Subject: Tracked firefighting robots for our service

Hello,

Our fire service needs radio-controlled tracked robots for places where we no longer send crews on foot: burning depots, fuel yards and collapsed buildings. Each must carry a water monitor, a basket stretcher to bring one casualty out, and a winch on a front lift. We expect to take 25 a year. Our own workshops will repair them, so sound access and standard spares matter more to us than a low price. Think of a middle-priced machine.

The monitor must throw 2,000 L/min with 8 bar at the nozzle, and aim from 15 degrees below level to 80 above, and 45 to either side. Water comes from our pumps through a Storz B hose, 89 mm between lugs. The waterway must stand 16 bar. The hose connection must stand a pull of 9 kN, up to 20 degrees to either side of straight back.

The stretcher carries 150 kg. The front lift should reach the ground and carry 300 kg, and the winch is to be rated at 20 kN.

The robot rides on our trailers, so with everything fitted it must stay within 3.2 m long, 1.5 m wide and 1.8 m high, and under 1,400 kg ready for work. We need 6 km/h on the flat, a 25 degree climb with stretcher and lift loaded, and 130 mm of ground clearance. A shift is 10 hours of mixed work with no stop to refuel or charge.

It will stand in radiant heat of 5 kW/m2 and in falling water, so the electrics must be IP65. The operator stands up to 400 m away and works from camera pictures; the console is a separate order. A stop on the robot and one on the console must each halt all motion, even after a single electrical fault.

Please tell us plainly where you fall short.

Regards,
Technical department

**Design reasoning**

**What loads the machine**

Four cases size most of it. The first is the climb. I take 1,150 kg dry, about 60 kg of fluids, 150 kg on the stretcher and 300 kg on the lift, rounded up to 1,700 kg. With rolling drag of a tenth, 25 degrees needs 1,700 x 9.81 x (sin 25 + 0.1 cos 25) = 8.6 kN. The others are the 9 kN hose pull, the 20 kN rope and the jet. At 8 bar water leaves at 40 m/s, so the recoil is 33.3 kg/s x 40 = 1.33 kN.

**Ten hours without a socket**

A battery is the quiet choice. At an average of 6 kW, ten hours take 60 kWh, or 400 kg of cells at 150 Wh/kg before case and motors. A 26 kW diesel weighs 165 kg, and a full tank adds 32 kg. Diesel wins.

Each track must turn at its own speed, both ways. A mechanical drive would need clutches and steering brakes. Two closed-loop pumps on the flywheel, each feeding one track motor, steer without either. The bought drives combine a 15 cc motor, 22:1 gearing and a spring brake.

The sprocket has 14 teeth at 72 mm pitch, so its pitch radius is 14 x 72 / (2 pi) = 160 mm. The climb needs 8.6 kN x 0.16 / 2 = 688 N m a side; the drives give 700 rated and 900 peak. At 116 rpm the track runs 1.008 x 116 = 117 m/min, or 7.0 km/h.

**Track units that unbolt**

Each unit is a folded 6 mm beam with four road rollers, two top rollers, an idler and the drive. It bolts to two cross beams with eight M16 screws, so a workshop can change a whole side. Rollers turn on NJ 204 bearings, 22 kN static each. If one roller takes half the loaded robot, each of its bearings sees 4.2 kN.

A grease cylinder with a 15 kN recoil spring tensions the track. The sprocket stands 93 mm outboard of the drive plate's middle, so full tension bends the plate with 15 x 0.093 = 1.4 kN m. The plate is 16 mm thick, with an 8 by 70 mm rib, 420 long, on its inner face.

**Monitor beside the stretcher**

The stretcher is 2,069 mm long and has to share the top with a turning monitor. With the monitor on the centre line, the stretcher moves back until its middle hangs about 0.4 m behind the rear sprocket, and the length reaches the 3.2 m limit. I put the monitor at the right front corner instead. The stretcher's middle then lies 50 mm behind the sprocket axis. The price is a shorter sweep to the left, where a stop at 50 degrees keeps the nozzle off the stretcher; to the right it reaches 135.

The recoil acts 1.23 m up and tips with 1.6 kN m. The robot's weight, at half the track gauge, resists with 1,150 x 9.81 x 0.475 = 5.4 kN m on level ground.

**Aiming against the jet**

Pan and tilt use the same swivel: a hollow spigot in two thin-section bearings, with a bronze wheel of 50 teeth on a single-start worm. A spur gear would need a brake. The worm's 4.8 degree lead holds by itself at rest, and a knob on it gives hand control. If it creeps when the jet shakes it, which is to be tested, the motors need brakes.

The nozzle's axis passes 14 mm beside the pan axis, so the recoil asks 1,330 x 0.014 = 19 N m. The motor gives 2.3 x 50 x 0.35 = 40 N m. The jet passes through the tilt axis; that motor's 70 N m mainly lifts the nozzle. At 16 bar the water pushes the spigot out with 1.6 x 4,301 mm2 = 6.9 kN, against 37 kN static for one bearing.

The elbows are sand-cast, which suits curved waterways at 25 a year. Housings are milled and spigots turned.

**A hose that may snag**

The stainless inlet pipe, 88.9 by 4, sits in two saddles on a foot with four M10 bolts. A 9 kN pull at 20 degrees bends it at the rear saddle with about 3.0 kN m. Over a section modulus of 21,700 mm3 that is 138 MPa, under the roughly 200 MPa yield of 304. At 16 bar the thinner 101.6 by 2 riser sees 1.6 x 101.6 / 4 = 41 MPa.

**Lift and winch**

Two arms carry a box with a bought winch. Two 50 mm cylinders have the stroke to move it from 20 degrees down, where the box's bare front edge would be 7 mm off the floor, to 12 up. At the top their lever is shortest, 155 mm, so 80 bar gives 31.4 x 0.155 = 4.9 kN m. The 300 kg load needs 1.8 and the lift itself about 0.5. A 15 mm strip welded under the box's front edge meets the floor at 19.3 degrees, and the stroke left over, 7 mm at the strip, takes up the scatter of welds and cylinders.

A level 20 kN pull tries to raise the lift. In its lowest position each cylinder holds 21 kN, which is 168 bar of its 180.

**Facing the fire**

The fuel tank sits behind the nose. With no loss inward, a sheet at 5 kW/m2 settles where 4,500 = 0.9 sigma (T^4 - 293^4) + 10 (T - 293), which is 216 C. A formed polycarbonate hood would soften near 145 C. I use 2 mm steel in three sheets, rolled and welded, which also needs no forming tool. Its powder coat bears 250 C. Two spray nozzles wet the hood, but it does not depend on them.

**Pieces for 25 a year**

Hull, frames, tanks and panels are laser-cut, folded and welded: mostly S355 in the hull, lift and drive plates, and S235 in the track beams, guard frame, tanks and panels. The stretcher shell is vacuum-formed HDPE on an aluminium rail. Engine, pumps, drives, tracks, cylinders, winch, lamps and cameras are bought.

**Wires, hoses and stopping**

A sealed cabinet at the right rear holds the boards, radio and safety relay. Both stops act in two channels on that relay, which cuts three supply rails: pumps centre, brakes close, and fuel, winch and monitor motors shut off. A single winch contactor could weld shut and keep the winch running, so a second one in series, on the hull's left wall, drops with the relay and cuts its supply. The relay closes again only if both have opened. Each valve coil sits between two switches, so one shorted wire moves nothing. The turret's cable makes two turns round the riser elbow to follow the pan. The winch leads and the right cylinder's lowering hose hang in bows.

**Building and mending it**

The hull comes first, then lift, track units, oil tank, power pack and fuel tank. The guard frame drops over them, followed by hood, nose guard and panels. Feed pipe, cabinet, rack, monitor and stretcher go on last. The battery slides out through a rear hatch, and two plugged roof ports reach the radiator cap and engine oil filler.

**Check against the brief**

- Size: met. 2,830 mm long with the lift up, 1,320 wide with the monitor ahead, 1,620 high with the nozzle upright.
- Mass: about 1,210 kg fuelled, an estimate; to be weighed.
- Ground clearance: missed beside the tracks. With the lift raised there are 150 mm under the cross beams, but 123 under the drive motors and 106 under the drive plates' ribs. Do you accept that, or must the drives and ribs rise 24 mm, with less footing on a climb?
- Speed: met, 7.0 km/h.
- Climb: torque not yet shown. 688 of 700 N m is enough only while rolling drag, guessed at 0.10, stays under 0.11; above that the drives need a lower gearing, for which the speed leaves room. Peak torque leaves only 2.6 kN for dragging hose. Stability is to be tested.
- Flow: to be tested. The baffle's 6 mm gap gives a throat of 1,040 mm2, which needs a discharge coefficient of 0.80. A gap of 5 mm, with 872 mm2, would need 0.96, which is optimistic.
- Aim: met, -20 to +90 degrees, 50 left and 135 right.
- Waterway at 16 bar and hose pull: to be tested. The pipes bear both by the sums above; castings, foot, bolts and welds need a proof test.
- Stretcher load: met for the rack at rest, to be tested on rough ground. A rack runner sees 375 N x 455 mm / 2,657 mm3 = 64 MPa at rest, against a yield of 355. The basket's own shell, rail and rivets must still be worked out before release.
- Lift: met, 300 kg and down to the ground. A 15 mm strip under the box's front edge closes a gap of 7 mm and takes up the scatter of welds and cylinders.
- Winch: missed as usable pull. With the rope wound in, the drum's peak of 560 N m / 0.042 m gives 13 kN; 20 kN needs it run out to a 28 mm layer. Recovery winches are rated so, on the innermost layer, and a rating is what you ask for. On a grip of 0.7 the robot holds only 7.9 kN before it slides, and the tow eye adds 10. Heavy pulls belong with the lift level, as the lowest position leaves its pins no margin. Thicker pins, with bosses and cylinder eyes to suit, must restore it, and the tow eye and its hatch must hold 20 kN; both are to be worked out.
- Heat: met for the hood, missed for the HDPE stretcher, which must stay off in such heat. A loose aluminised cover for basket and casualty is to come with each robot; it isn't in the model yet, and may be relied on only once tested at 5 kW/m2. The fuel tank faces the hood's hot inner side: its warming must be worked out against diesel's flash point of 55 C, and a heat shield added if it comes near. Tracks, hoses, ordinary paint, the lamps' polycarbonate lenses, the air cleaner's plastic cap, cameras and the cabinet's electronics are to be tested.
- Shift: 37 L lasts 10 hours if the engine averages under about 10 kW; to be tested.
- IP65 and 400 m range: to be tested; the radio is rated for 500 m, but the video link has no rated range yet. Starter, alternator and winch motor have no IP rating in the model; sealed types, and a video link rated for 400 m, must be specified.
- Both stops: missed for the monitor's motors after a single fault, to be tested for the rest. If one of the winch's two contactors welds shut, the other still cuts its supply, and the relay allows no restart. The monitor's 24 V converter, though, is switched off by one enable wire, and a short there could leave its motors live; a second cut, in its feed, must be added.
- Cost: not costed.

**Still to do**

1. Work out the basket's strength, the pins, tow eye and hatch under Winch, the tank's warming and any heat shield, the stretcher's cover, the sealed electrics, the video link and the converter's second cut. Put the changes into the model that follows, which lacks them; they hold up its release.
2. Get your answer on clearance before release, as it may change the drives.
3. Weigh and test the first robot as marked above, before any goes into service.

design.py (build123d, millimetres) builds the pieces and their assembly, and ends with product, the parts list, where each made piece names the folder of its shop programs. Its other words: bodies: what moves as one, the first standing still; joins: how the copies of a body hold; joints: a tree, each at 0 in the pose drawn; stops: copies that meet at the end of a range; loops: pins that close a linkage; couples: gears, screws, belts and cables; rolls: how it runs on the floor; cables: drawn only; order: each copy with the way it comes from, and how far; show: about six seconds of the product at work; along: threaded on before the wire is fixed; carries: the load of its use; yearly: how many are made in a year; spec: the ratings, loads, sizes and flows of such a product; drives: what moves each axis; tools: tool points with their payload. Part 1 of 8:

FILE: design.py
"""Tracked firefighting robot: diesel-hydrostatic carrier with a monitor, a winch lift and a stretcher.

x runs forward from the sprocket axis, y to the left, z up from the floor. Of a pair, copy 1 is on the right.
"""

import functools
import math

from build123d import *


SIDES = (-1, 1)
THROUGH = 1500
CLEARANCE = {3: 3.4, 4: 4.5, 5: 5.5, 6: 6.6, 8: 9, 10: 11, 12: 13.5, 16: 17.5}
PITCH = {3: 0.5, 4: 0.7, 5: 0.8, 6: 1, 8: 1.25, 10: 1.5, 12: 1.75, 16: 2, 20: 2.5}

# ---- Rubber track 250 x 72 x 45 and its wheels; places are (x, z)
TRACK_Y, TRACK_W, TRACK_PITCH, TRACK_LINKS = 475, 250, 72, 45
CARCASS, LUG_H, CORD_DEPTH, HORN_H = 28, 26, 16, 24
TREAD_Z = CARCASS + LUG_H
SPROCKET_TEETH, SPROCKET_R, SPROCKET_TIP_R, SPROCKET_T = 14, 144, 166, 20
SPROCKET = (0, TREAD_Z + SPROCKET_R)
IDLER_R, IDLER_T, IDLER_TRAVEL = 120, 25, (-50, 30)  # back to fit the track, forward to take up 1.8 % of its length
IDLER = (1135, TREAD_Z + IDLER_R)
IDLER_HUB_D, IDLER_HUB_L, IDLER_SEAT, IDLER_AXLE_D = 64, 128, 41, 19.99
FORK_BORE, IDLER_HEAD_H, IDLER_KEY, IDLER_KEY_DEPTH, IDLER_THREAD, IDLER_PITCH, IDLER_THREAD_L, IDLER_RELIEF = 30, 9, 10, 8, 18, 1.5, 12, 3
IDLER_HEAD_D, IDLER_SOCKET, IDLER_KEY_HOLE_L = FORK_BORE - 0.1, IDLER_KEY + 0.1, IDLER_KEY_DEPTH + 3
ROLLER_R, ROLLER_L, ROLLER_WAIST_D, ROLLER_WAIST_L, ROLLER_SEAT = 56, 140, 56, 72, 47
ROAD_ROLLERS = [(205 + 215 * k, TREAD_Z + ROLLER_R) for k in range(4)]
TOP_ROLLERS = [(278, 403), (790, 328)]
ROLLERS = ROAD_ROLLERS + TOP_ROLLERS
AXLE_D, AXLE_THREAD_L, AXLE_SLOT, ROAD_AXLE, TOP_AXLE = 20, 34, 20.6, (-106, 106), (-122, 112)
BEARING_OD, BEARING_W, BEARING_SPLIT, BEARING_GRIP = 47, 14, 32, 0.04  # NJ 204; its outer ring turns under the load and sits tight
BEARING_SEAT = BEARING_OD - BEARING_GRIP
BEARING_FLOAT = 0.3  # each outer ring sits so much deeper than its inner ring, so that the axle's clamp never passes through the rollers
COLLAR_D, COLLAR_BORE, IDLER_SPACER_D, IDLER_SPACER_WALL = 30, 20.1, 26.9, 3.2
WHEEL_SEAL_D, LIP_SEAL_W, LIP_SEAL_GRIP, LIP_SEAL_SINK = 52, 7, 0.2, 1  # DIN 3760 seals keep each wheel's grease in and the water out
HUB_D, HUB_PCD, DRIVE_PILOT, DRIVE_PCD, DRIVE_SCREWS = 190, 212, 150, 176, 8

# ---- Track frame
BEAM_W, BEAM_T, BEAM_R, BEAM_BOTTOM, BEAM_TOP = 170, 6, 8, 88, 245
BEAM_INSIDE = BEAM_W / 2 - BEAM_T
BEAM_SIDE = [(165, BEAM_BOTTOM), (1150, BEAM_BOTTOM), (1178, 112), (1178, 200), (1155, 224), (1155, 250), (200, 250), (200, 205), (165, 150)]
EAR_T, DRIVE_PLATE_T = 6, 16
REAR_EAR = [(200, 215, 5), (436, 215, 5), (436, 244, 10), (312, 425, 20), (243, 425, 20), (112, 345, 10)]
FRONT_EAR = [(724, 215, 5), (916, 215, 5), (916, 241, 10), (822, 350, 15), (762, 350, 15), (724, 247, 10)]
DRIVE_PLATE = [(-118, 82, 100), (90, 82, 30), (150, 138, 20), (436, 138, 8), (436, 244, 20), (312, 425, 20), (243, 425, 20), (-118, 262, 100)]
DRIVE_RIB_AT, DRIVE_RIB_SLOPE, DRIVE_RIB_L, DRIVE_RIB_W, DRIVE_RIB_T, DRIVE_RIB_TAPER = (25, 100), 21, 420, 70, 8, 110  # it carries the sprocket's overhung pull past the beam's open end
SKID_X, SKID_H = (1015, 1133), 26
LOW_SCREW_Z, TIE_BAR_X, GUIDE_SCREW_X = 102, (290, 710), (948, 1040, 1095)
TIE_BAR_D, TIE_BAR_THREAD = 20, (10, 22)  # size and depth
GUIDE, GUIDE_X, UPPER_GUIDE_Z = 20, (925, 1150), 220
SADDLE_SCREWS, SADDLE_X, SADDLE_T, ADJUSTER_Z = [(534, 211), (658, 211)], 732, 20, 185
SADDLE_HOLE, SADDLE_SHIM_T, SADDLE_SHIM_W, SADDLE_SHIM_Z = 22, 1, 40, (160, 230)  # the saddle lies on the beam's outer wall, and a shim fills the room at the inner one
SADDLE_HALF = BEAM_INSIDE - SADDLE_SHIM_T / 2
ADJUSTER_STUD, ADJUSTER_CHAMBER, PISTON_L, GREASE_WINDOW = 42, 150, 20, (600, 705)
FORK_X, FORK_WEB_T, FORK_T, FORK_HALF, FORK_Z, FORK_NOSE = 979, 16, 10, 78, (113, 209), 25
CAP_HOLES, LASHING_SLOTS, LASHING_SLOT_W = [(226, 152), (956, 150)], [((220, 196), (248, 174)), ((964, 186), (996, 162))], 12
EAR_RIB, EAR_RIB_W, EAR_RIB_INSET = (16, 160), 18, 8  # along the rear ear's slope, from its foot
TYPE_PLATE_X, TYPE_PLATE_Z, TYPE_PLATE_T = (200, 328), (259, 314), 1.5
PAD_W, PAD_H, PAD_T, PAD_HOLES = 170, 100, 20, [(x, z) for x in (-64, 64) for z in (-28, 28)]

# ---- Hull
HULL_HALF, HULL_T, HULL_R, HULL_X, HULL_FLOOR = 245, 6, 14, (-200, 1200), 210
HULL_INSIDE, FLOOR_TOP = HULL_HALF - HULL_T, HULL_FLOOR + HULL_T
DECK_Z, DECK_T, DECK_HALF = 550, 10, 345
DECK_UNDER = DECK_Z - DECK_T
DECK_NOSE = [(1125, DECK_HALF), (1170, DECK_HALF), (1262, 330, 40), (1358, 120, 60)]
CROSS_X, CROSS_Z, CROSS_W, CROSS_H, CROSS_WALL, FLANGE_T = (527, 1005), 180, 80, 60, 5, 12
CROSS_END = TRACK_Y - BEAM_W / 2 - PAD_T - FLANGE_T
BELLY_X, BELLY_L, BELLY_W, BELLY_T = (250, 765), 340, 340, 4
BELLY_HOLES = [(x, y) for x in (-152, 152) for y in (-152, 152)]
SCUPPER_X, SCUPPER_Y, SCUPPER_L, SCUPPER_W, BELLY_SCUPPER_X = (-175, 455, 950, 1175), 175, 70, 10, (-100, 0, 100)  # the floor sheds 260 l/min with the water 20 deep
HOSE_PORTS, HOSE_PORT_D, WALL_PORT, WALL_PORT_D = [(0, 420), (745, 470)], 80, (205, 415), 32
REAR_WALL_T, HATCH_T, HATCH_HALF, HATCH_TOP, HATCHWAY_HALF, HATCHWAY_TOP, TOW_Z = 10, 12, 176, 462, 143, 448, 320
HATCH_SCREWS = [(s * 160, TOW_Z + z) for s in SIDES for z in (-80, 0, 80)]
ISOLATOR_THREAD, ISOLATOR_L = 30, REAR_WALL_T + 16
HOSE_GUARD_HALF, HOSE_GUARD_DEPTH, HOSE_GUARD_FLANGE, HOSE_GUARD_Z, HOSE_GUARD_T = 52, 90, 32, (285, 475), 3
HOSE_GUARD_SCREWS = [(x, z) for x in (-72, 72) for z in (365, 455)]
CLIP_SCREWS = [(580, 498), (886, 450)]  # they close the threads for a front tool's hose clips
TOOL_PAD_X, TOOL_PAD_TOP, TOOL_PAD_T, TOOL_PAD_BOLTS = (455, 577), 588, 12, [(482, 568), (550, 568)]  # on the deck's right edge, for accessories

# ---- Engine, pumps and tanks
CRANK_Z, FAN_Z, BELL_X, BELL_D, BELL_BORE, BELL_PCD = 420, 660, 570, 290, 250, 270
PUMP_PLATE_T, PUMP_PILOT, PUMP_BOLT_Y = 20, 101.6, 73  # SAE B two-bolt flange
FLYWHEEL_X, COUPLING_PCD, COUPLING_L, PUMP_SHAFT_L, SPLINE_L = 525, 170, 53, 41.2, 30  # SAE J744 B shaft
MOUNT_D, MOUNT_H, MOUNT_STUD, LUG_T, BRACKET_Z, BRACKET_LEG, BRACKET_T = 50, 30, 12, 10, 350, 80, 10
ENGINE_MOUNTS, ENGINE_MOUNT_D = [(x, s * 195) for x in (100, 520) for s in SIDES], 64  # the power pack's centre of mass lies between them
RADIATOR_MOUNTS, RADIATOR_TAB_T = [(-110, s * 262) for s in SIDES], 8  # on the deck, and again under the rear header
RADIATOR_X, RADIATOR_HALF, RADIATOR_Z, CORE_FRONT, SHROUD_END, SHROUD_BORE = (-163, -62), 220, (450, 930), -84, -38, 366  # the ring covers 63 % of the fan's blades
AIR_SLOT_Y, AIR_SLOT_L, GRILLE_AIR_SLOTS, WALL_AIR_SLOTS = (-153, -51, 51, 153), 94, (range(602, 903, 15), 11), ((487, 515), 16)  # rows and width
FAN_GUARD_X, FAN_GUARD_BORE, FAN_GUARD_T, FAN_GUARD_HOLE, FAN_GUARD_SPOKES = (-48, -15), 384, 1.5, 92, 8  # it rocks with the engine, 6 clear of the shroud's ring
FAN_GUARD_PITCH, FAN_GUARD_SLOT, FAN_GUARD_STAYS = 9, 6, [(70, 225, 12), (70, 315, 12), (95, 90, 50)]  # slots to ISO 13857; each stay's radius, angle and foot
AIR_SEAL_Z, AIR_SEAL_W = (577, 928), 18
RADIATOR_CAP, OIL_FILLER = (-90, 100), (130, 45)
CLEANER, CLEANER_SEAT, CLEANER_SCREWS = (545, 895), 820, [(545 + x, -60) for x in (-80, 80)]
SILENCER_SEAT, SILENCER_SCREWS, PANEL_PORT = 745, [(215, 128), (305, 128)], (590, 779)
BATTERY, BATTERY_PLAY, BATTERY_STRAP_T, BATTERY_SCREW_Y, POLE, POLE_D, POLE_H = (175, 278, 190), 0.5, 6, 175, (-66, 110), 18, 15  # L3 case
FOAM_T, FOAM_SHEET = 7, 10  # as squeezed, and as cut
BATTERY_X = HULL_X[0] + FOAM_T + BATTERY[0] / 2
STRAP_SCREWS = [(BATTERY_X, s * BATTERY_SCREW_Y) for s in SIDES]
VALVE_BLOCK_X, WALL_SCREW_Z, WALL_SCREW_SPAN = 690, 380, 70
CONTACTOR_AT, CONTACTOR_SIZE, CONTACTOR_SPAN = (893, 365), (62, 70, 54), 40  # on the left wall, clear of the oil tank's way in
TANK_T, TANK_R = 3, 4
FUEL_HALF, FUEL_SIDE = 195, [(720, 530), (1105, 530), (1105, 705), (880, 830), (720, 830)]
OIL_HALF, OIL_SIDE = 160, [(1010, 222), (1180, 222), (1180, 505), (1010, 505)]
FUEL_FILLER_X, OIL_FILLER_X, NECK_D, FUEL_NECK_H, OIL_NECK_H = 790, 1145, 48, 100, 215
FUEL_BOSSES, OIL_BOSSES = [(-120, 553), (120, 790)], [(-110, 270), (110, 440)]
FUEL_BOSS, OIL_BOSS = (6, 14, 1.5, 16), (25, 36, 2, 36)  # bore, thread, pitch and spigot
BOSS_COLLAR, BOSS_THREAD_Z = 8, (13, 30)
SUMP_X, SUMP_W, SUMP_DEPTH, DIP_PIPE_D, DIP_PIPE_WALL, DIP_PIPE_R, DIP_PIPE_KNEE, DIP_PIPE_GAP = 912, 80, 35, 10, 1.5, 20, 800, 5  # the pick-up stays covered down to 3 l on a slope of 30 degrees
SUMP_Z, SUMP_HOLE = FUEL_SIDE[0][1] - SUMP_DEPTH, FUEL_BOSS[-1] + 0.5
FUEL_DRAIN, OIL_DRAIN, FUEL_SENDER, OIL_SENDER = (SUMP_X, SUMP_Z + 13), (0, 245), (790, -90), (OIL_FILLER_X, -90)
SENDER_THREAD, SENDER_SPIGOT, SENDER_BOSS_H, SENDER_HEAD_D, SENDER_HEAD_H, SENDER_L = 16, 24, 10, 32, 24, 270
FUEL_COCK_L, FUEL_HOSE_END_L, SUCTION_COCK_L, OIL_HOSE_END_L = 70, 58, 120, 70  # from the tank's wall
FOOT_L, FOOT_LEG, FOOT_T, FOOT_SCREWS, FUEL_FOOT_X, OIL_FOOT_X = 120, 50, 5, [(-40, 32), (40, 32)], 830, 1095

# ---- Front lift and winch box
LIFT_PIVOT, ROD_PIN, BARREL_PIN, LIFT_RANGE = (960, 480), (1190, 295), (820, 313), (-19.3, 12)  # down to level ground, where the cylinders have 0.7 degrees left; up to the end of their stroke
ARM_Y, ARM_T, CYLINDER_Y, CYLINDER_CLOSED, CYLINDER_STROKE, EYE_W = 260, 20, 302, 305, 100, 30
BOSS_D, BOSS_L, LONG_BOSS_L, BUSH_D, DOUBLER_T, CYLINDER_TIE_T = 60, 38, 48, 34, 12, 15
BOSS_FACE = CYLINDER_Y - EYE_W / 2 - 1
PIVOT_FACE = ARM_Y - ARM_T / 2 - 1
PIVOT_D, PIN_D, PIN_SOCKET_L, PIN_THREAD, PIN_RELIEF, PIN_HEAD_D, PIN_HEAD_H, PIN_FLATS, PIN_FLAT_H = 30, 25, 22, 12, 3, 45, 10, 36, 8
CROSS_TUBE, CROSS_TUBE_D, CROSS_TUBE_WALL = (1325, 360), 76.1, 5
BOX_HEEL, BOX_TILT, BOX_H, BOX_T, BOX_FLOOR_T, BOX_BACK_T = (1412, 200), 8, 272, 5, 10, 8
BOX_PLAN = [(BOX_BACK_T, 340), (125, 340), (262, 240)]
BOX_STRIP_W, BOX_STRIP_HALF, BOX_STRIP_T = 30, 200, 15  # it meets the ground just before the cylinders' stroke ends
WINCH_WAY_X, WINCH_WAY_HALF, SIDE_WINDOW_Y = (25, 185), 212, (232, 320)  # openings in the box's rim
CARRIER_T, CARRIER_SCREWS = 12, [(y, z) for y in (-225, 225) for z in (60, 200)]
WINCH_X, WINCH_RISER_T, ROPE_COIL_R, FAIRLEAD_Z, FAIRLEAD_SCREW_Y, LEAD_PORT = 115, 25, 42, 62, 105, (WALL_PORT[0], 246)  # the leads enter beside the deck's nose, which the raised box comes close to
WINCH_FOOT_Z = BOX_FLOOR_T + WINCH_RISER_T  # the rope leaves the drum level with the fairlead's rollers
WINCH_Z, FAIRLEAD_X = WINCH_FOOT_Z + 66, BOX_PLAN[-1][0] - BOX_T
FAIRLEAD_WINDOW, FAIRLEAD_PLATE_T, ROPE_WAY = (300, 84), 10, (120, 36)
GUIDE_ROLLER, GUIDE_ROLLER_D, ROPE_D = (21, 36), 22, 6
WINCH_SCREWS = [(WINCH_X + x, y) for x in (-38, 38) for y in (-76, 76)]
VALVE_PLATE_Y, VALVE_SCREWS = -296, [(1118, 420), (1118, 500), (1198, 435), (1198, 485)]
FLOW_VALVE, LOWERING_PORT, LOWERING_VALVE_L, PORT_THREAD_L, PORT_DEPTH = (882, -320), (1086, -325, 470), 20, 12, 15
LIFT_HOSE_D, HOSE_CLIP_W, HOSE_CLIP_T, HOSE_CLIP_REACH = 11, 15, 1.6, 19  # a clip under the deck holds the lowering hose up and inboard of the track
HOLDING_VALVE, DIVERTER_VALVE, VALVE_T, DIVERTER_COIL = (64, 110), (72, 88), 44, 30
VALVE_X, VALVE_Z = (VALVE_SCREWS[0][0], VALVE_SCREWS[2][0]), (VALVE_SCREWS[0][1] + VALVE_SCREWS[1][1]) / 2
TRANSFER_D, TRANSFER_BORE, TRANSFER_DEPTH, TRANSFER_SPAN, BANJO_SPAN, BANJO_H = 14, 9, 8, 30, 32, 16  # both lines enter the diverter from below, and go on through two tubes to the holding valve

# ---- Guard frame, hood and panels
POST, POST_WALL, POST_X, POST_Y, ROOF_Z, SOLE_T = 40, 4, (-150, 690), 318, 1027, 8
POST_BOTTOM, POST_TOP = DECK_Z + SOLE_T, ROOF_Z - POST
POST_FRONT, POST_OUTSIDE = POST_X[1] + POST / 2, POST_Y + POST / 2
SOLE_SCREW_X, BUMPER_SCREWS = 42, [(x, s * y) for x, y in ((1145, 306), (1288, 180)) for s in SIDES]
HEADER_Z, TUBE_BOSS_D, TUBE_BOSS_HOLE, TUBE_BOSS_THREAD = ROOF_Z - POST / 2, 15.88, 16, (8, 18)  # 5/8 inch bar
GUARD_D, GUARD_WALL, GUARD_R = 33.7, 2.6, 110
GUARD_FOOT_T, GUARD_FOOT_W, GUARD_FOOT_SCREWS = 6, 38, (32, 56)  # the nose guard unbolts, to free the hood
TOP_GUARD = [(POST_FRONT + GUARD_FOOT_T, 200, HEADER_Z), (850, 200, HEADER_Z), (1321, 70, 692), (1321, 70, POST_BOTTOM)]
TIE_AT, TIE_W, NOSE_RAIL_D, NOSE_RAIL_R, NOSE_RAIL = 0.78, 36, 21.3, 45, [(1175, 331), (1255, 321), (1350, 116)]
SIDE_GUARD = [(POST_FRONT + GUARD_FOOT_T, POST_Y, 835), (1045, POST_Y, 835), (1225, 262, 710), (1225, 262, POST_BOTTOM)]
HOOD_REAR, HOOD_T, HOOD_R = 713, 2, 40  # steel sheet, which screens the fuel tank from the fire even with the sprays off
HOOD_FACETS = {  # three points of each face of the left half, anticlockwise from outside
    "side": [(900, 286, 550), (713, 286, 550), (713, 269, 790)],
    "cheek": [(1215, 200, 550), (900, 286, 550), (900, 266, 790)],
    "corner": [(1295, 80, 550), (1215, 200, 550), (1195, 186, 715)],
    "nose": [(1295, 0, 550), (1295, 80, 550), (1270, 80, 715)],
    "slope": [(1262, 0, 706), (1262, 80, 706), (900, 80, 890)],
    "top": [(900, 0, 890), (900, 80, 890), (713, 80, 912)],
    "shoulder": [(900, 268, 785), (713, 268, 798), (713, 190, 912)],
    "brow": [(1195, 186, 710), (900, 268, 778), (900, 175, 890)],
}
HOOD_SHEETS = {"rear": ("side", "shoulder", "top"), "middle": ("cheek", "brow", "slope"), "nose": ("corner", "nose")}  # each is bent round between its facets, and meets the next in a welded mitre
HOOD_SCREWS, TAB_FOOT = [("side", 800), ("cheek", 1080)], 21
LID_SEAM_X, LID_SEAM_FOOT, SEAM_W, SEAM_DEPTH = 972, 795, 3, 0.3  # the seam across the brow is an engraved groove
HOOD_PORT_D, HOOD_HOLE, WASHER_D, WASHER_T, WASHER_BORE = 56, 8, 18, 1.6, 6.4  # wide holes under ISO 7093 washers take up the scatter of the welded hood and tabs
WELD_NUT_FLATS, WELD_NUT_H, WELD_NUT_HOLE, WELD_NUT_PILOT_H = 11, 5, 8, 0.75  # DIN 929 M6
HOOD_EYE_T, HOOD_EYE_R = 6, 2
HOOD_EYE, HOOD_VENT_PITCH, HOOD_VENTS, HOOD_VENT_L, HOOD_VENT_W = (1245, 625), 24, 6, 90, 8
VENT_HATCH_X, VENT_HATCH, VENT_HATCH_T, VENT_OPENING, VENT_CORNER_R = 1136, (156, 160), 2, (130, 110), 8  # the vents lift off, over the oil filler
VENT_SCREWS = [(x, y) for x in (-50, 35) for y in (-69, 69)]
SHIELD_T, SHIELD_R, VENT_SHIELD, VENT_SHIELD_DEPTH = 1.5, 2, (122, 100), 14  # a chute under the vents leads water past the oil filler
TIE_RUNS, TIE_BAND_W, TIE_BAND_T, LAMP_CABLE_D = (115, 280, 400), 5, 1.2, 7  # cable ties, so far along the side guards
PANEL_T, PANEL_Y, PANEL_BOTTOM, STRIP_T = 2, POST_Y - POST / 2, 568, 6
PANEL_X = (POST_X[0] + POST / 2, POST_X[1] - POST / 2)
PANEL_SCREW_X, PANEL_SCREW_Z = (PANEL_X[0] + 16, PANEL_X[1] - 16), (600, 950)
STOP_BUTTON, FIREWALL_X, GROMMET_D, LOOM_WINDOW, LOOM_WINDOW_R = (200, 962), 674, 60, ((-95, -15), (590, 665)), 20
CLEANER_HOLE, TAIL_PIPE_HOLE = 136, 70  # 14 all round, for the engine's rocking
LAMP_RISE, LAMP_PLATE_T, LAMP_THREAD_L, CORNER_PLATE_Z = 52, 8, 14, 620
TOP_LAMP, CORNER_LAMP, SIDE_LAMP_X, AMBER_X, FRONT_CAMERA_X, REAR_CAMERA_X = (985, 128), (1215, 342), 389, 1245, 990, -100
SPRAY_NOZZLES, SPRAY_DROP, SPRAY_AIM = [(948, s * 62) for s in SIDES], 8, 80  # they point so far down, at the hood's crown, from where the water runs down its fire side

# ---- Uprights, rails, rack and stretcher
UPRIGHT_X, UPRIGHT_Y, UPRIGHT_BACK, UPRIGHT_T, UPRIGHT_R, OUTRIGGER_T = 228, 572, 410, 4, 5, 10
UPRIGHT_BASE = DECK_Z + OUTRIGGER_T
UPRIGHT_EDGE = [(140, UPRIGHT_BASE), (140, 740), (83, 800), (83, POST_TOP)]
UPRIGHT_BEND = [(UPRIGHT_Y, UPRIGHT_BASE), (UPRIGHT_Y, 925), (510, POST_TOP), (404, POST_TOP)]
OUTRIGGER_SCREWS = [(x, -325) for x in (-110, 0, 110)]
RAIL, RAIL_WALL, RAIL_Y, RAIL_X, RAIL_SCREW_X = 40, 3, 424, (-81, 617), (165, 440)
SPACER_D, SPACER_WALL, SPACER_HOLE = 16, 3, 16.5  # spacers and sleeves reach through the rail's near wall to its far one
ROOF_T, ROOF_SCREW_X = 5, (-60, 270, 600)
ROOF_PORTS, ROOF_PORT_D = [(RADIATOR_CAP[0] + 20, RADIATOR_CAP[1]), OIL_FILLER], 110  # a hand's way to the radiator's cap and the engine's oil filler
ROOF_SLOT_X, SHORT_SLOT_X, ROOF_SLOT_Y, SHORT_SLOT_Y = (-40, 500), (210, 500), (-365, -270, -230, -130, -65, 230, 270, 365), (0, 65, 130)
ROOF_SHIELD_X, ROOF_SHIELD_HALF, ROOF_SHIELD_Z = (-60, 520), 292, (988, 1004)  # what falls through the roof's slots runs off its eaves on to the deck
ROOF_SHIELD_EAVES, ROOF_SHIELD_TABS, ROOF_SHIELD_TAB_W, ROOF_SHIELD_BAY = 283, (-30, 230, 490), 30, ((-70, 190), (-20, 165))  # the bay lies under the two ports
RACK, RACK_WALL, RACK_Y, RACK_X, RACK_POST_X, CRADLE_T = 30, 3, 190, (-650, 640), (-100, 515), 8
STRETCHER_X, STRETCHER_Z, STRETCHER_STRAIGHT, STRETCHER_H, STRETCHER_T = -50, 1207, 1484, 153, 3
STRETCHER_FLOOR_R, STRETCHER_FLARE, STRETCHER_BILGE = 228, 15, 20
RIM_D, RIM_WALL, RIM_Z, RIVET_HOLE = 28, 2, 138, 5
CRADLE_X = (STRETCHER_X - 520, STRETCHER_X + 520)  # the stretcher lands within 25 either way, and either way round; its end grips stop against the ledges
CLAMP_Y, CLAMP_STUD, LEDGE_END, JAW_T, JAW_H, JAW_HEEL, JAW_NOSE = 306, 50, 340, 20, 42, 12, 6  # each knob draws a jaw down on the stretcher's rail
SPLICE_D, SPLICE_WALL, SPLICE_L = 23.81, 3, 200  # 15/16 inch tube
GRIP_X, GRIP_L, GRIP_D, NOTCH_L, NOTCH_DEPTH = (-600, -220, 220, 600), 70, 36, 125, 72  # room for a gloved hand under each grip
RIVET_X, END_RIVET_ANGLES, SPLICE_RIVET_X, RIVET_HEAD_D = (120, 302, 440, 495, 700), (30, 70, 110, 150), 60, 16  # of each half
STRAP_X, LEG_STRAP_X, STRAP_W, STRAP_T = -348, GRIP_X[2], 44, 1.5
FLANK_VENT_X, FLANK_VENTS, FLANK_VENT_PITCH, FLANK_VENT_Z, FLANK_VENT_D = (220, 440, 650), 5, 26, 55, 16  # drilled round in a jig, as the router cannot hold the shell on its side
FLANK_EYE_X, FLANK_EYE_D = 55, 25

# ---- Feed pipe
PIPE_Y, PIPE_Z, PIPE_KNEE_X, PIPE_SLOPE, PIPE_TAIL = -490, 661, 55, 32, 470
PIPE_FOOT_SCREWS = [(x, PIPE_Y + y) for x in (-72, 72) for y in (-45, 45)]
INLET_D, INLET_WALL, INLET_R, RISER_D, RISER_WALL, ELBOW_R = 88.9, 4, 220, 101.6, 2, 133
PIPE_FOOT_T, PIPE_FOOT_L, PIPE_FOOT_W, PIPE_SADDLE_X, PIPE_SADDLE_W, PIPE_SADDLE_DROP = 10, 240, 130, 100, 116, 14  # the foot takes the hose's drag
SPRAY_TAP_RUN, SPRAY_HOLE, SPRAY_BOSS_D, SPRAY_BOSS_H, SPRAY_COCK_H, SPRAY_HOSE_D = 83, 16, 24, 12, 34, 8  # the tap lies so far down the slope from the knee
JOINT_X, JOINT_D, JOINT_PCD, JOINT_T = 487, 200, 160, 10
JOINT_RING, JOINT_GROOVE_W, JOINT_GROOVE_DEPTH = (112, 3.5), 4.8, 2.7  # the flanges close metal to metal, on an O-ring that the pressure seats
JOINT_GROOVE_D = JOINT_RING[0] + 2 * JOINT_RING[1]
GASKET_T, GASKET_SHEET = 2, 2.5  # as squeezed, and as cut
SQUEEZED = Pos(0, 0, (GASKET_T - GASKET_SHEET) / 2)
NIPPLE_L, G3, G2_5 = 50, 87.9, 75.2  # G3 for the Storz B coupling, G2 1/2 for the nozzle
UNION_Z, UNION_THREAD, UNION_D, UNION_LUG_D, UNION_LUGS, SEAL_D, SEAL_BORE = 940, 110, 128, 146, 6, 107, 90
NUT_TOP, LUG_Z, SCALLOP_D, SCALLOP_PCD = 44, (6, 24), 20, 149

# ---- Monitor
PAN_X, PAN_Z, PAN_RANGE, TILT_RANGE = 800, 1130, (-135, 50), (-20, 90)  # to the left the pan stops short of the stretcher and the top lamp, at any tilt
MONITOR_PLATE_T, BASE_D, BASE_T, BASE_PCD, BASE_BOLTS = 16, 220, 24, 180, 8  # DN100 PN16 flange
BASE_Z = ROOF_Z + MONITOR_PLATE_T
WAY_D, WAY_BORE, SOCKET_D, SOCKET_L, BLEND_R = 84, 68, 110, 28, 2
RISER_RISE, RISER_R, RISER_RUN = 193, 60, 98
LOOP_SPAN, LOOP_DEPTH, LOOP_SLOPE, LOOP_R, TIGHT_R, OUTLET_RUN = 220, 86, 45, 80, 46, 80
PLUG_REACH, PLUG_BOSS_D, PLUG_BOSS_L = 55, 34, 22
BEAD_D, BEAD_H, BEAD_ENDS = 12, 3, (5, 8)  # along the outside of the loop's parting line
# The two swivels are alike
SWIVEL_D, SWIVEL_FLANGE_T, SWIVEL_PCD, SWIVEL_ANGLES = 136, 14, 122, (30, 150, 210, 270, 330)
HOUSING_H, COVER_TOP, CHAMBER_D, PILOT_D, PILOT_H = 48, 60, 108, 104, 3
HOUSING_BORE, HOUSING_PILOT_D, HOUSING_PILOT_H, WORM_PORT_D = 95, PILOT_D - 0.1, PILOT_H - 0.5, 12.5
SWIVEL_THREAD, MOTOR_THREAD, SLEEVE_THREAD, BAFFLE_THREAD = (6, 12), (4, 8), (6, 9), (10, 21)  # size and depth
CLIP_T, CLIP_GROOVE_D, CLIP_GROOVE_W = 2.5, 76.5, 2.65  # DIN 471
RACE_BORE, RACE_OD, RACE_W, RACE_Z, RACE_GRIP = 80, 100, 10, (5, 43), 0.02
RACE_SEAT = RACE_OD - RACE_GRIP
SPIGOT_BORE, NOSE_D, NOSE_L, SHOULDER_Z = 60, 74, 15, 62
ROTOR_FLANGE_D, ROTOR_FLANGE_T, ROTOR_PILOT_D, ROTOR_PILOT_H = SOCKET_D - 1, 10, 76, 4  # each elbow goes straight on to its spigot's flange, over a pilot and a dowel
ROTOR_PCD, ROTOR_ANGLES, DOWEL_ANGLE, DOWEL_D, DOWEL_L = 98, (76, 90, 104, 256, 270, 284), 180, 6, 16  # the screws stand where a straight key passes the bend
ROTOR_FACE, DOWEL_CLEARANCE = SHOULDER_Z + ROTOR_FLANGE_T, DOWEL_D + 0.1
SPIGOT_END = ROTOR_FACE + ROTOR_PILOT_H
MODULE, PRESSURE_ANGLE, WHEEL_TEETH, WORM_PD, WORM_THREAD_L, WORM_Z, BACKLASH = 2, 20, 50, 24, 36, 29, 0.2
WORM_LEAD = math.pi * MODULE
WORM_Y = (MODULE * WHEEL_TEETH + WORM_PD) / 2
BARREL_HALF, BARREL_Y, BARREL_BORE, BUSH_L, JOURNAL_D, WORM_SHOULDERS = 62, (28, 90), 30, 20, 12, (-30, 37)
WORM_SEAL_D, NIPPLE_THREAD, WEEP_W, WEEP_DEPTH, WEEP_ANGLE = 22, (6, 7), 6, 1.5, 255  # cover and motor are bedded in flange sealant
COVER_BORE, COVER_RING_Z, COVER_GROOVE_D, COVER_GROOVE_W = 86.5, 56.5, 83.2, 2.8
STOP_R, STOP_ANGLE, STOP_POST_D, STOP_POST_BORE, STOP_POST_H, STOP_LUG_W, STOP_LUG_T, STOP_LUG_R, STOP_LUG_Z = 62, 90, 12, 6.2, 15, 20, 12, 68, 80  # two lugs on each elbow meet a post on the cover
MOTOR_SCREWS, TILT_CLOCK = [(22, 13), (-22, -13)], 8
KEY_W, KEY_L, KEY_DEPTH = 6, 20, 3
NOZZLE_L, NOZZLE_D, NOZZLE_BORE, BARREL_D, SLEEVE_D, SLEEVE_REAR, SLEEVE_TRAVEL = 311, 94, 58, 80, 124, 170, 25
FOG_TEETH, FOG_SLOT, FOG_DEPTH, FLUTES, FLUTE_D, FLUTE_L, FLUTE_PCD = 24, 5, 10, 12, 12, 54, 129
ACTUATOR_SEAT, ACTUATOR_SCREW_Z, SLEEVE_FLAT, SLEEVE_FLAT_Z, SLEEVE_SCREW_Z = 58.5, (101, 120), 56.5, (200, 242), 230
CLAMP_BORE, CLAMP_D, CLAMP_T, CLAMP_SLIT, CLAMP_EAR, CLAMP_SCREW_Y = 90, 104, 12, 2, 11, -57  # two slit rings carry the actuator; they are turned to the top once the nozzle is screwed home
SPANNER_Z, SPANNER_HOLE = 70, (6, 4)  # for a pin spanner
MONITOR_CAMERA = (80, 115)

# ---- Cabinet
CABINET_X, CABINET_Z, CABINET_BACK, CABINET_FRONT, CABINET_T, CABINET_R = (-450, -178), (667, 1017), -430, -547, 3, 4
CABINET_RIM_T, CABINET_RIM_W, LID_T, LID_GRID, LID_THREAD, APRON_T = 15, 20, 3, (6, 7), (5, 9), 5
CHASSIS_T, CHASSIS_INSET = 6, 22
CHASSIS_FACE = CABINET_BACK - CABINET_T - CHASSIS_T
LID_FACE = CABINET_FRONT - CABINET_RIM_T - GASKET_T - LID_T
CABINET_MOUNTS, BUFFER, BONDED_SEAL_T, CABINET_BRACKET_T = [(x, z) for x in (-416, -212) for z in (785, 960)], 20, 1, 8
BRACKET_FACE = CABINET_BACK + BONDED_SEAL_T + BUFFER
SOCKETS = [(y, z) for y in (-522, -470) for z in range(730, 980, 58)]
SOCKET_SIZE, FEED_SOCKET_SIZE, FEED_PLUG, TURRET_PLUG = (16, 18), (20, 23), 0, 3  # threads of shank and plug; the battery's feed and the turret take the larger
AERIALS, AERIAL_L, AERIAL_STUD = [(-398, -503), (-334, -503)], 450, 10
CONTROL_BOARD, CONTROL_BOARD_AT, DRIVER_BOARD, DRIVER_BOARD_AT = (160, 120), (-316, 932), (160, 70), (-316, 825)
CONTROL_PLUGS = {"pumps": (-54, -50), "valves": (-22, -50), "engine": (4, -50), "winch": (26, -50), "lamps": (56, -50),
                 "bus": (-58, 50), "sensors": (-36, 50), "safe": (38, 14), "video": (6, 50), "enable": (24, 50), "supply": (56, 50)}
DRIVER_PLUGS = {"pan": (-34, -26), "turret": (14, -26), "supply": (58, -26), "bus": (-58, 26)}
BOARD_T, BOARD_INSET, STANDOFF_L, STANDOFF_STUD = 1.6, 5, 10, 5
MODULE_X, MODULE_Z, MODULE_SCREW_Z = (-394, -325, -256), 735, 36  # receiver, video transmitter, converter
RELAY_AT, RELAY, RELAY_SCREW_Z = (-413, 872), (22.5, 99, 114), 57  # safety relay


# ======================================================================== Sketches and places

def at_x(x):
    return Plane.YZ.offset(x)


def at_y(y):
    """The plane of x and z; it faces -y."""
    return Plane.XZ.offset(-y)


def at_z(z):
    return Plane.XY.offset(z)


def outline(corners, plane=Plane.XY):
    """A face through corners (u, v), or (u, v, radius); a negative radius is a chamfer."""
    points, turns = [Vector(*corner[:2]) for corner in corners], []
    for k, (point, corner) in enumerate(zip(points, corners)):
        size = corner[2] if len(corner) > 2 else 0
        back, ahead = ((points[n % len(points)] - point).normalized() for n in (k - 1, k + 1))
        half = math.acos(max(-1, back.dot(ahead))) / 2
        leg = size / math.tan(half) if size > 0 else -size
        crown = [point + (back + ahead).normalized() * (size / math.sin(half) - size)] if size > 0 else []
        turns.append([point + back * leg, *crown, point + ahead * leg] if size else [point])
    edges = []
    for turn, following in zip(turns, turns[1:] + turns[:1]):
        if len(turn) > 1:
            edges.append(Edge.make_three_point_arc(*turn) if len(turn) == 3 else Edge.make_line(*turn))
        if (following[0] - turn[-1]).length > 1e-6:
            edges.append(Edge.make_line(turn[-1], following[0]))
    face = Face(Wire(edges))
    return plane * (face if face.normal_at().Z > 0 else -face)


def rect(u, v, plane=Plane.XY, r=0):
    """A rectangle over the ranges u and v."""
    corners = [(u[0], v[0]), (u[1], v[0]), (u[1], v[1]), (u[0], v[1])]
    return outline([(*corner, r) if r else corner for corner in corners], plane)


def both(half):
    return -half, half


def around(middle, size):
    return middle - size / 2, middle + size / 2


def mirrored(half):
    """Corners (u, v) of the half with v > 0, followed by those of the other half."""
    return [*half, *[(c[0], -c[1], *c[2:]) for c in reversed(half)]]


def circles(centres, d, plane=Plane.XY, bore=0):
    with BuildSketch(plane) as sketch:
        with Locations(*centres):
            Circle(d / 2)
            if bore:
                Circle(bore / 2, mode=Mode.SUBTRACT)
    return sketch.sketch


def disc(d, plane=Plane.XY, bore=0):
    return circles([(0, 0)], d, plane, bore)


def slots(lines, width, plane=Plane.XY):
    """Round-ended slots, each from one centre to another."""
    with BuildSketch(plane) as sketch:
        for a, b in lines:
            SlotCenterPoint(((a[0] + b[0]) / 2, (a[1] + b[1]) / 2), b, width)
    return sketch.sketch


def hexagon(flats, plane=Plane.XY, at=(0, 0)):
    with BuildSketch(plane) as sketch:
        with Locations(at):
            RegularPolygon(flats / 2, 6, major_radius=False)
    return sketch.sketch


def box_tube(w, h, wall, plane=Plane.XY):
    with BuildSketch(plane) as sketch:
        RectangleRounded(w, h, wall * 1.5)
        RectangleRounded(w - 2 * wall, h - 2 * wall, wall * 0.5, mode=Mode.SUBTRACT)
    return sketch.sketch


def angle_bar(leg, wall, plane):
    return outline([(0, 0), (leg, 0), (leg, wall), (wall, wall), (wall, leg), (0, leg)], plane)


def strip(line, t, r, plane=Plane.XY):
    """The section of a bent sheet: one face follows the line, the metal lies to its left, r is the inside radius."""
    points = [Vector(*p) for p in line]
    ways = [(b - a).normalized() for a, b in zip(points, points[1:])]
    near, far = [], []
    for point, before, after in zip(points, [ways[0], *ways], [*ways, ways[-1]]):
        mean = (before + after) / (1 + before.dot(after))
        turn = before.cross(after).Z
        radii = ((r + t,), (r,)) if turn > 1e-6 else ((r,), (r + t,)) if turn < -1e-6 else ((), ())
        near.append((point.X, point.Y, *radii[0]))
        far.append((point.X - t * mean.Y, point.Y + t * mean.X, *radii[1]))
    return outline(near + far[::-1], plane)


def half_section(corners):
    """Corners (radius, z) of a turned piece."""
    return outline(corners, Plane.XZ)


def bent_path(points, r):
    with BuildLine() as path:
        FilletPolyline(*points, radius=r)
    return path.wire()


def tube_end(path, d, wall=0):
    return disc(d, Plane(path @ 0, z_dir=path % 0), bore=d - 2 * wall if wall else 0)


def polar(r, angle, centre=(0, 0)):
    return centre[0] + r * math.cos(math.radians(angle)), centre[1] + r * math.sin(math.radians(angle))


def rising(angle):
    """The way that rises from +x by an angle."""
    return math.cos(math.radians(angle)), 0, math.sin(math.radians(angle))


def bolt_circle(pcd, count, start=0, centre=(0, 0)):
    return [polar(pcd / 2, start + 360 * k / count, centre) for k in range(count)]


def facing(point, way, x_dir=None):
    """The place at a point whose z axis points along way."""
    return Location(Plane(origin=point, z_dir=way, x_dir=x_dir))


def point_of(place, *local):
    return tuple((place * Pos(*local)).position)


def way_of(place, *local):
    return tuple(round(v, 6) for v in (place * Pos(*local)).position - place.position)


UP, DOWN, AHEAD, BACK, LEFT, RIGHT = (0, 0, 1), (0, 0, -1), (1, 0, 0), (-1, 0, 0), (0, 1, 0), (0, -1, 0)


# ======================================================================== Track units; y = 0 is the middle of the track

def belt_arcs():
    """Each wheel that the track wraps: centre, radius, and the track's heading as it arrives and leaves."""
    wheels = [(IDLER, IDLER_R), (TOP_ROLLERS[1], ROLLER_R), (TOP_ROLLERS[0], ROLLER_R), (SPROCKET, SPROCKET_R)]
    headings = [0]
    for (a, ra), (b, rb) in zip(wheels, wheels[1:]):
        headings.append(math.degrees(math.atan2(b[1] - a[1], b[0] - a[0]) + math.asin((ra - rb) / math.dist(a, b))) % 360)
    return [(*wheel, start, end) for wheel, start, end in zip(wheels, headings, [*headings[1:], 360])]


def belt_line(depth):
    """The track's edges at a depth below its running face, from under the sprocket forward."""
    edges, last = [], polar(SPROCKET_R + depth, -90, SPROCKET)
    for centre, r, start, end in belt_arcs():
        arc = [polar(r + depth, heading - 90, centre) for heading in (start, (start + end) / 2, end)]
        edges += [Edge.make_line(last, arc[0]), Edge.make_three_point_arc(*arc)]
        last = arc[2]
    return edges


def belt_face(depth):
    return Plane.XZ * Face(Wire(belt_line(depth)))


def belt_place(link):
    """On the running face, so many pitches along: x along the track, z toward the wheels."""
    edges = belt_line(CORD_DEPTH)
    run = link % TRACK_LINKS / TRACK_LINKS * sum(edge.length for edge in edges)
    for edge in edges:
        if run <= edge.length:
            break
        run -= edge.length
    at, way = edge @ (run / edge.length), edge % (run / edge.length)
    return facing((at.X, 0, at.Y), (-way.Y, 0, way.X), (way.X, 0, way.Y)) * Pos(0, 0, CORD_DEPTH)


def track_lug(side):
    plan = [(-14, TRACK_W / 2 + 1), (14, TRACK_W / 2 + 1), (14, 85), (-14, 15), (-42, 15), (-14, 85)]
    with BuildPart() as lug:
        extrude(outline([(x, side * y) for x, y in plan], at_z(-TREAD_Z - 2)), LUG_H + 20)
    return lug.part


def track_horn(side):
    with BuildPart() as horn:
        extrude(outline([(-14, -4), (14, -4), (7, HORN_H), (-7, HORN_H)], at_y(side * 23)), 8, both=True)
    return horn.part


def make_track():
    links = range(TRACK_LINKS)
    lugs, horns = {s: track_lug(s) for s in SIDES}, {s: track_horn(s) for s in SIDES}
    with BuildPart() as track:
        extrude(belt_face(CARCASS), TRACK_W / 2, both=True)
        add([belt_place(k + 0.5 + s / 4) * lugs[s] for k in links for s in SIDES])  # chevron lugs, staggered
        extrude(belt_face(TREAD_Z), TRACK_W / 2, both=True, mode=Mode.INTERSECT)
        extrude(belt_face(0), TRACK_W, both=True, mode=Mode.SUBTRACT)
        add([belt_place(k + 0.5) * horns[s] for k in links for s in SIDES])  # guide horns of the steel bars
        add([belt_place(k) * Solid.make_box(42, 26, 45, Plane((-21, -13, -36))) for k in links], mode=Mode.SUBTRACT)  # sprocket holes
    return track.part

def make_sprocket():
    """z along the axle; one tooth points along -y."""
    tooth = outline([(-17, -SPROCKET_R + 3), (-7, -SPROCKET_TIP_R, 4), (7, -SPROCKET_TIP_R, 4), (17, -SPROCKET_R + 3)])
    with BuildPart() as sprocket:
        extrude(disc(2 * SPROCKET_R, bore=HUB_D + 0.4), SPROCKET_T / 2, both=True)
        extrude([Rot(0, 0, 360 * k / SPROCKET_TEETH) * tooth for k in range(SPROCKET_TEETH)], SPROCKET_T / 2, both=True)
        with Locations(*bolt_circle(HUB_PCD, DRIVE_SCREWS)):
            Hole(CLEARANCE[10] / 2)
    return sprocket.part


def make_drive_motor():
    """The fixed part of a track drive; z points outboard."""
    seat = -BEAM_W / 2
    with BuildPart() as motor:
        revolve(half_section([(0, -190), (DRIVE_PILOT / 2, -190, -8), (DRIVE_PILOT / 2, seat), (100, seat), (100, -57), (60, -57), (60, 20), (70, 20), (70, 50), (0, 50)]), Axis.Z)
        extrude(circles(bolt_circle(DRIVE_PCD, DRIVE_SCREWS), 10, at_z(seat)), 20, mode=Mode.SUBTRACT)
    return motor.part


def make_drive_hub():
    r, seat = HUB_D / 2, -SPROCKET_T / 2
    with BuildPart() as hub:
        revolve(half_section([(60.05, -56), (r, -56), (r, seat - 16), (116, seat - 16), (116, seat), (r, seat), (r, 98, 8), (84, 98), (80, 110, 5), (30, 110), (28, 102), (0, 102),
                              (0, 50.05), (70.05, 50.05), (70.05, 19.95), (60.05, 19.95)]), Axis.Z)
        extrude(circles(bolt_circle(HUB_PCD, DRIVE_SCREWS), 10, at_z(seat)), -16, mode=Mode.SUBTRACT)
        cover_screws = bolt_circle(116, 5, 18)
        extrude(circles(cover_screws, 17, at_z(110), bore=13), -4, mode=Mode.SUBTRACT)
        extrude([hexagon(6, at_z(110), centre).face() for centre in cover_screws], -4, mode=Mode.SUBTRACT)
        extrude(hexagon(22, at_z(102)), 7)  # oil plug
    return hub.part


def wheel_bore(seat, end):
    """One end of a roller's or idler's bore: the bearing's seat, then the seal's."""
    floor, step = seat - BEARING_FLOAT, end - LIP_SEAL_SINK - LIP_SEAL_W
    return [(20, floor), (BEARING_SEAT / 2, floor), (BEARING_SEAT / 2, step), (WHEEL_SEAL_D / 2, step), (WHEEL_SEAL_D / 2, end, -1)]


def make_roller():
    end, waist, tread = ROLLER_L / 2, ROLLER_WAIST_L / 2, ROLLER_R
    half = [*wheel_bore(ROLLER_SEAT, end), (tread, end, -3), (tread, waist), (ROLLER_WAIST_D / 2, waist)]
    with BuildPart() as roller:
        revolve(half_section(mirrored(half)), Axis.Z)
    return roller.part


def lip_seal(shaft, seat):
    """Its open side lies on z = 0, toward the grease; rim and lips are drawn as moulded, before they are pressed home."""
    lip, rim = (shaft - LIP_SEAL_GRIP) / 2, (seat + LIP_SEAL_GRIP) / 2
    with BuildPart() as seal:
        revolve(half_section([(rim - 1.5, 0), (rim, 0), (rim, LIP_SEAL_W, -0.5), (lip, LIP_SEAL_W), (lip, 6.4), (lip + 1, 4.5), (lip, 2), (lip, 1.4), (lip + 2, 0.5), (lip + 2, 5), (rim - 1.5, 5)]), Axis.Z)
    return seal.part


def roller_axle(ends):
    """z points outboard."""
    inboard, outboard = ([(0, end), (AXLE_D / 2, end, -1.5), (AXLE_D / 2, s * ROLLER_SEAT), (12.5, s * ROLLER_SEAT)] for s, end in zip(SIDES, ends))
    with BuildPart() as axle:
        revolve(half_section(inboard + outboard[::-1]), Axis.Z)
    return axle.part


def make_road_axle():
    return roller_axle(ROAD_AXLE)


def make_top_axle():
    return roller_axle(TOP_AXLE)


def tube(d, wall, length):
    with BuildPart() as piece:
        extrude(disc(d, bore=d - 2 * wall), length)
    return piece.part


def collar(length):
    """It clamps a bearing's inner ring, and the wheel's seal runs on it."""
    with BuildPart() as piece:
        revolve(half_section([(COLLAR_BORE / 2, 0), (COLLAR_D / 2, 0, -1), (COLLAR_D / 2, length, -1), (COLLAR_BORE / 2, length)]), Axis.Z)
    return piece.part


def make_road_collar():
    return collar(BEAM_INSIDE - ROLLER_SEAT - BEARING_W)


def make_top_collar():
    return collar(BEAM_W / 2 - ROLLER_SEAT - BEARING_W)


def make_idler_collar():
    return collar(FORK_HALF - FORK_T - IDLER_SEAT - BEARING_W)


def make_idler_spacer():
    return tube(IDLER_SPACER_D, IDLER_SPACER_WALL, 2 * IDLER_SEAT)


def make_bearing_inner_ring():
    return tube(BEARING_SPLIT, (BEARING_SPLIT - AXLE_D) / 2, BEARING_W)


def make_bearing_outer_ring():
    return tube(BEARING_OD, (BEARING_OD - BEARING_SPLIT) / 2, BEARING_W)


def make_idler_disc():
    with BuildPart() as wheel:
        extrude(disc(2 * IDLER_R, bore=IDLER_HUB_D + 0.4), IDLER_T / 2, both=True)
        with PolarLocations(76, 6):
            Hole(18)
    return wheel.part


def make_idler_hub():
    end = IDLER_HUB_L / 2
    with BuildPart() as hub:
        revolve(half_section(mirrored([*wheel_bore(IDLER_SEAT, end), (IDLER_HUB_D / 2, end, -1)])), Axis.Z)
    return hub.part


IDLER_CLAMP = FORK_HALF - FORK_T
IDLER_END = IDLER_CLAMP + IDLER_HEAD_H
IDLER_THREAD_Z = (-IDLER_END, IDLER_THREAD_L - IDLER_END)


def idler_axle_blank(stock=0):
    """With so much stock on its shank, which is ground."""
    shank, head, thread, relief, (tip, run_out) = IDLER_AXLE_D / 2 + stock, IDLER_HEAD_D / 2, IDLER_THREAD / 2, IDLER_THREAD / 2 - 0.8 * IDLER_PITCH, IDLER_THREAD_Z
    with BuildPart() as blank:
        revolve(half_section([(0, tip), (thread, tip, -1), (thread, run_out), (relief, run_out), (relief, run_out + IDLER_RELIEF), (shank, run_out + IDLER_RELIEF, -0.5 - stock), (shank, IDLER_CLAMP),
                              (head, IDLER_CLAMP), (head, IDLER_END, -0.5), (0, IDLER_END)]), Axis.Z)
    return blank.part


def make_idler_axle():
    """Its head slides in the outer leg, and clamps collars, inner rings and spacer against the inner leg, however wide the fork is welded; z points outboard."""
    with BuildPart() as axle:
        add(idler_axle_blank())
        revolve(Pos(0, 0, IDLER_END) * half_section(blind(IDLER_KEY, IDLER_KEY_HOLE_L)), Axis.Z, mode=Mode.SUBTRACT)
        extrude(hexagon(IDLER_SOCKET, at_z(IDLER_END)), -IDLER_KEY_DEPTH, mode=Mode.SUBTRACT)
    return axle.part


def fork_leg(bore):
    heel, nose = FORK_X + FORK_WEB_T, IDLER[0] + FORK_NOSE
    with BuildPart() as leg:
        extrude(outline([(heel, FORK_Z[0]), (nose, FORK_Z[0], -10), (nose, FORK_Z[1], -10), (heel, FORK_Z[1])], Plane.XZ), FORK_T / 2, both=True)
        extrude(circles([IDLER], bore, Plane.XZ), FORK_T, both=True, mode=Mode.SUBTRACT)
    return leg.part


def make_fork_leg():
    with BuildPart() as leg:
        add(fork_leg(FORK_BORE))
        extrude(circles([(0, IDLER[1])], 5, at_x(IDLER[0])), FORK_NOSE, mode=Mode.SUBTRACT)  # a set screw locks the axle's head
    return leg.part


def make_inner_fork_leg():
    return fork_leg(IDLER_THREAD)


def make_fork_web():
    with BuildPart() as web:
        extrude(rect(both(FORK_HALF), FORK_Z, Plane.YZ), FORK_WEB_T)
        extrude(circles([(0, ADJUSTER_Z)], CLEARANCE[12], Plane.YZ), FORK_WEB_T, mode=Mode.SUBTRACT)
    return web.part


def make_saddle_web():
    with BuildPart() as web:
        extrude(rect(both(SADDLE_HALF), (155, 230), Plane.YZ), -SADDLE_T)
        extrude(circles([(0, ADJUSTER_Z)], SADDLE_HOLE, Plane.YZ), -SADDLE_T, mode=Mode.SUBTRACT)
    return web.part


def make_saddle_leg():
    with BuildPart() as leg:
        extrude(rect((512, SADDLE_X - SADDLE_T), (180, 230), Plane.XZ), FORK_T / 2, both=True)
        extrude(circles(SADDLE_SCREWS, 10, Plane.XZ), FORK_T, both=True, mode=Mode.SUBTRACT)
    return leg.part


def make_saddle_shim():
    """It is slid up by its tail once the outer screws are tight; a narrow or a wide beam takes one of 0.5 or 1.5 sheet."""
    with BuildPart() as shim:
        extrude(rect(around(SADDLE_SCREWS[1][0], SADDLE_SHIM_W), SADDLE_SHIM_Z, Plane.XZ, 4), SADDLE_SHIM_T / 2, both=True)
        extrude(circles(SADDLE_SCREWS[1:], CLEARANCE[12], Plane.XZ), SADDLE_SHIM_T, both=True, mode=Mode.SUBTRACT)
    return shim.part


def make_adjuster_barrel():
    """Grease cylinder inside its recoil spring; z points forward from the saddle, and the grease valve is the stud's tip."""
    coils = [corner for k in range(7) for corner in ((24, 16 + 20 * k), (32, 16 + 20 * k, 6), (32, 30 + 20 * k, 6), (24, 30 + 20 * k))]
    valve, floor = -ADJUSTER_STUD - 14, ADJUSTER_CHAMBER - PISTON_L - (IDLER_TRAVEL[1] - IDLER_TRAVEL[0])
    with BuildPart() as barrel:
        revolve(half_section([(0, valve), (4, valve), (4, -ADJUSTER_STUD), (10, -ADJUSTER_STUD), (10, 0), (32, 0), (32, 12), (24, 12), *coils, (24, 154), (32, 154), (32, 170), (15.05, 170),
                              (15.05, ADJUSTER_CHAMBER), (19.05, ADJUSTER_CHAMBER), (19.05, floor), (0, floor)]), Axis.Z)
    return barrel.part


def make_adjuster_rod():
    end, piston = FORK_X - SADDLE_X, ADJUSTER_CHAMBER - IDLER_TRAVEL[1]
    with BuildPart() as rod:
        revolve(half_section([(0, piston - PISTON_L), (19, piston - PISTON_L), (19, piston), (15, piston), (15, end), (6, end), (6, end - 22), (0, end - 22)]), Axis.Z)
    return rod.part


def axle_slots(centres, way):
    return slots([(c, (c[0], c[1] + way * 40)) for c in centres], AXLE_SLOT, Plane.XZ)
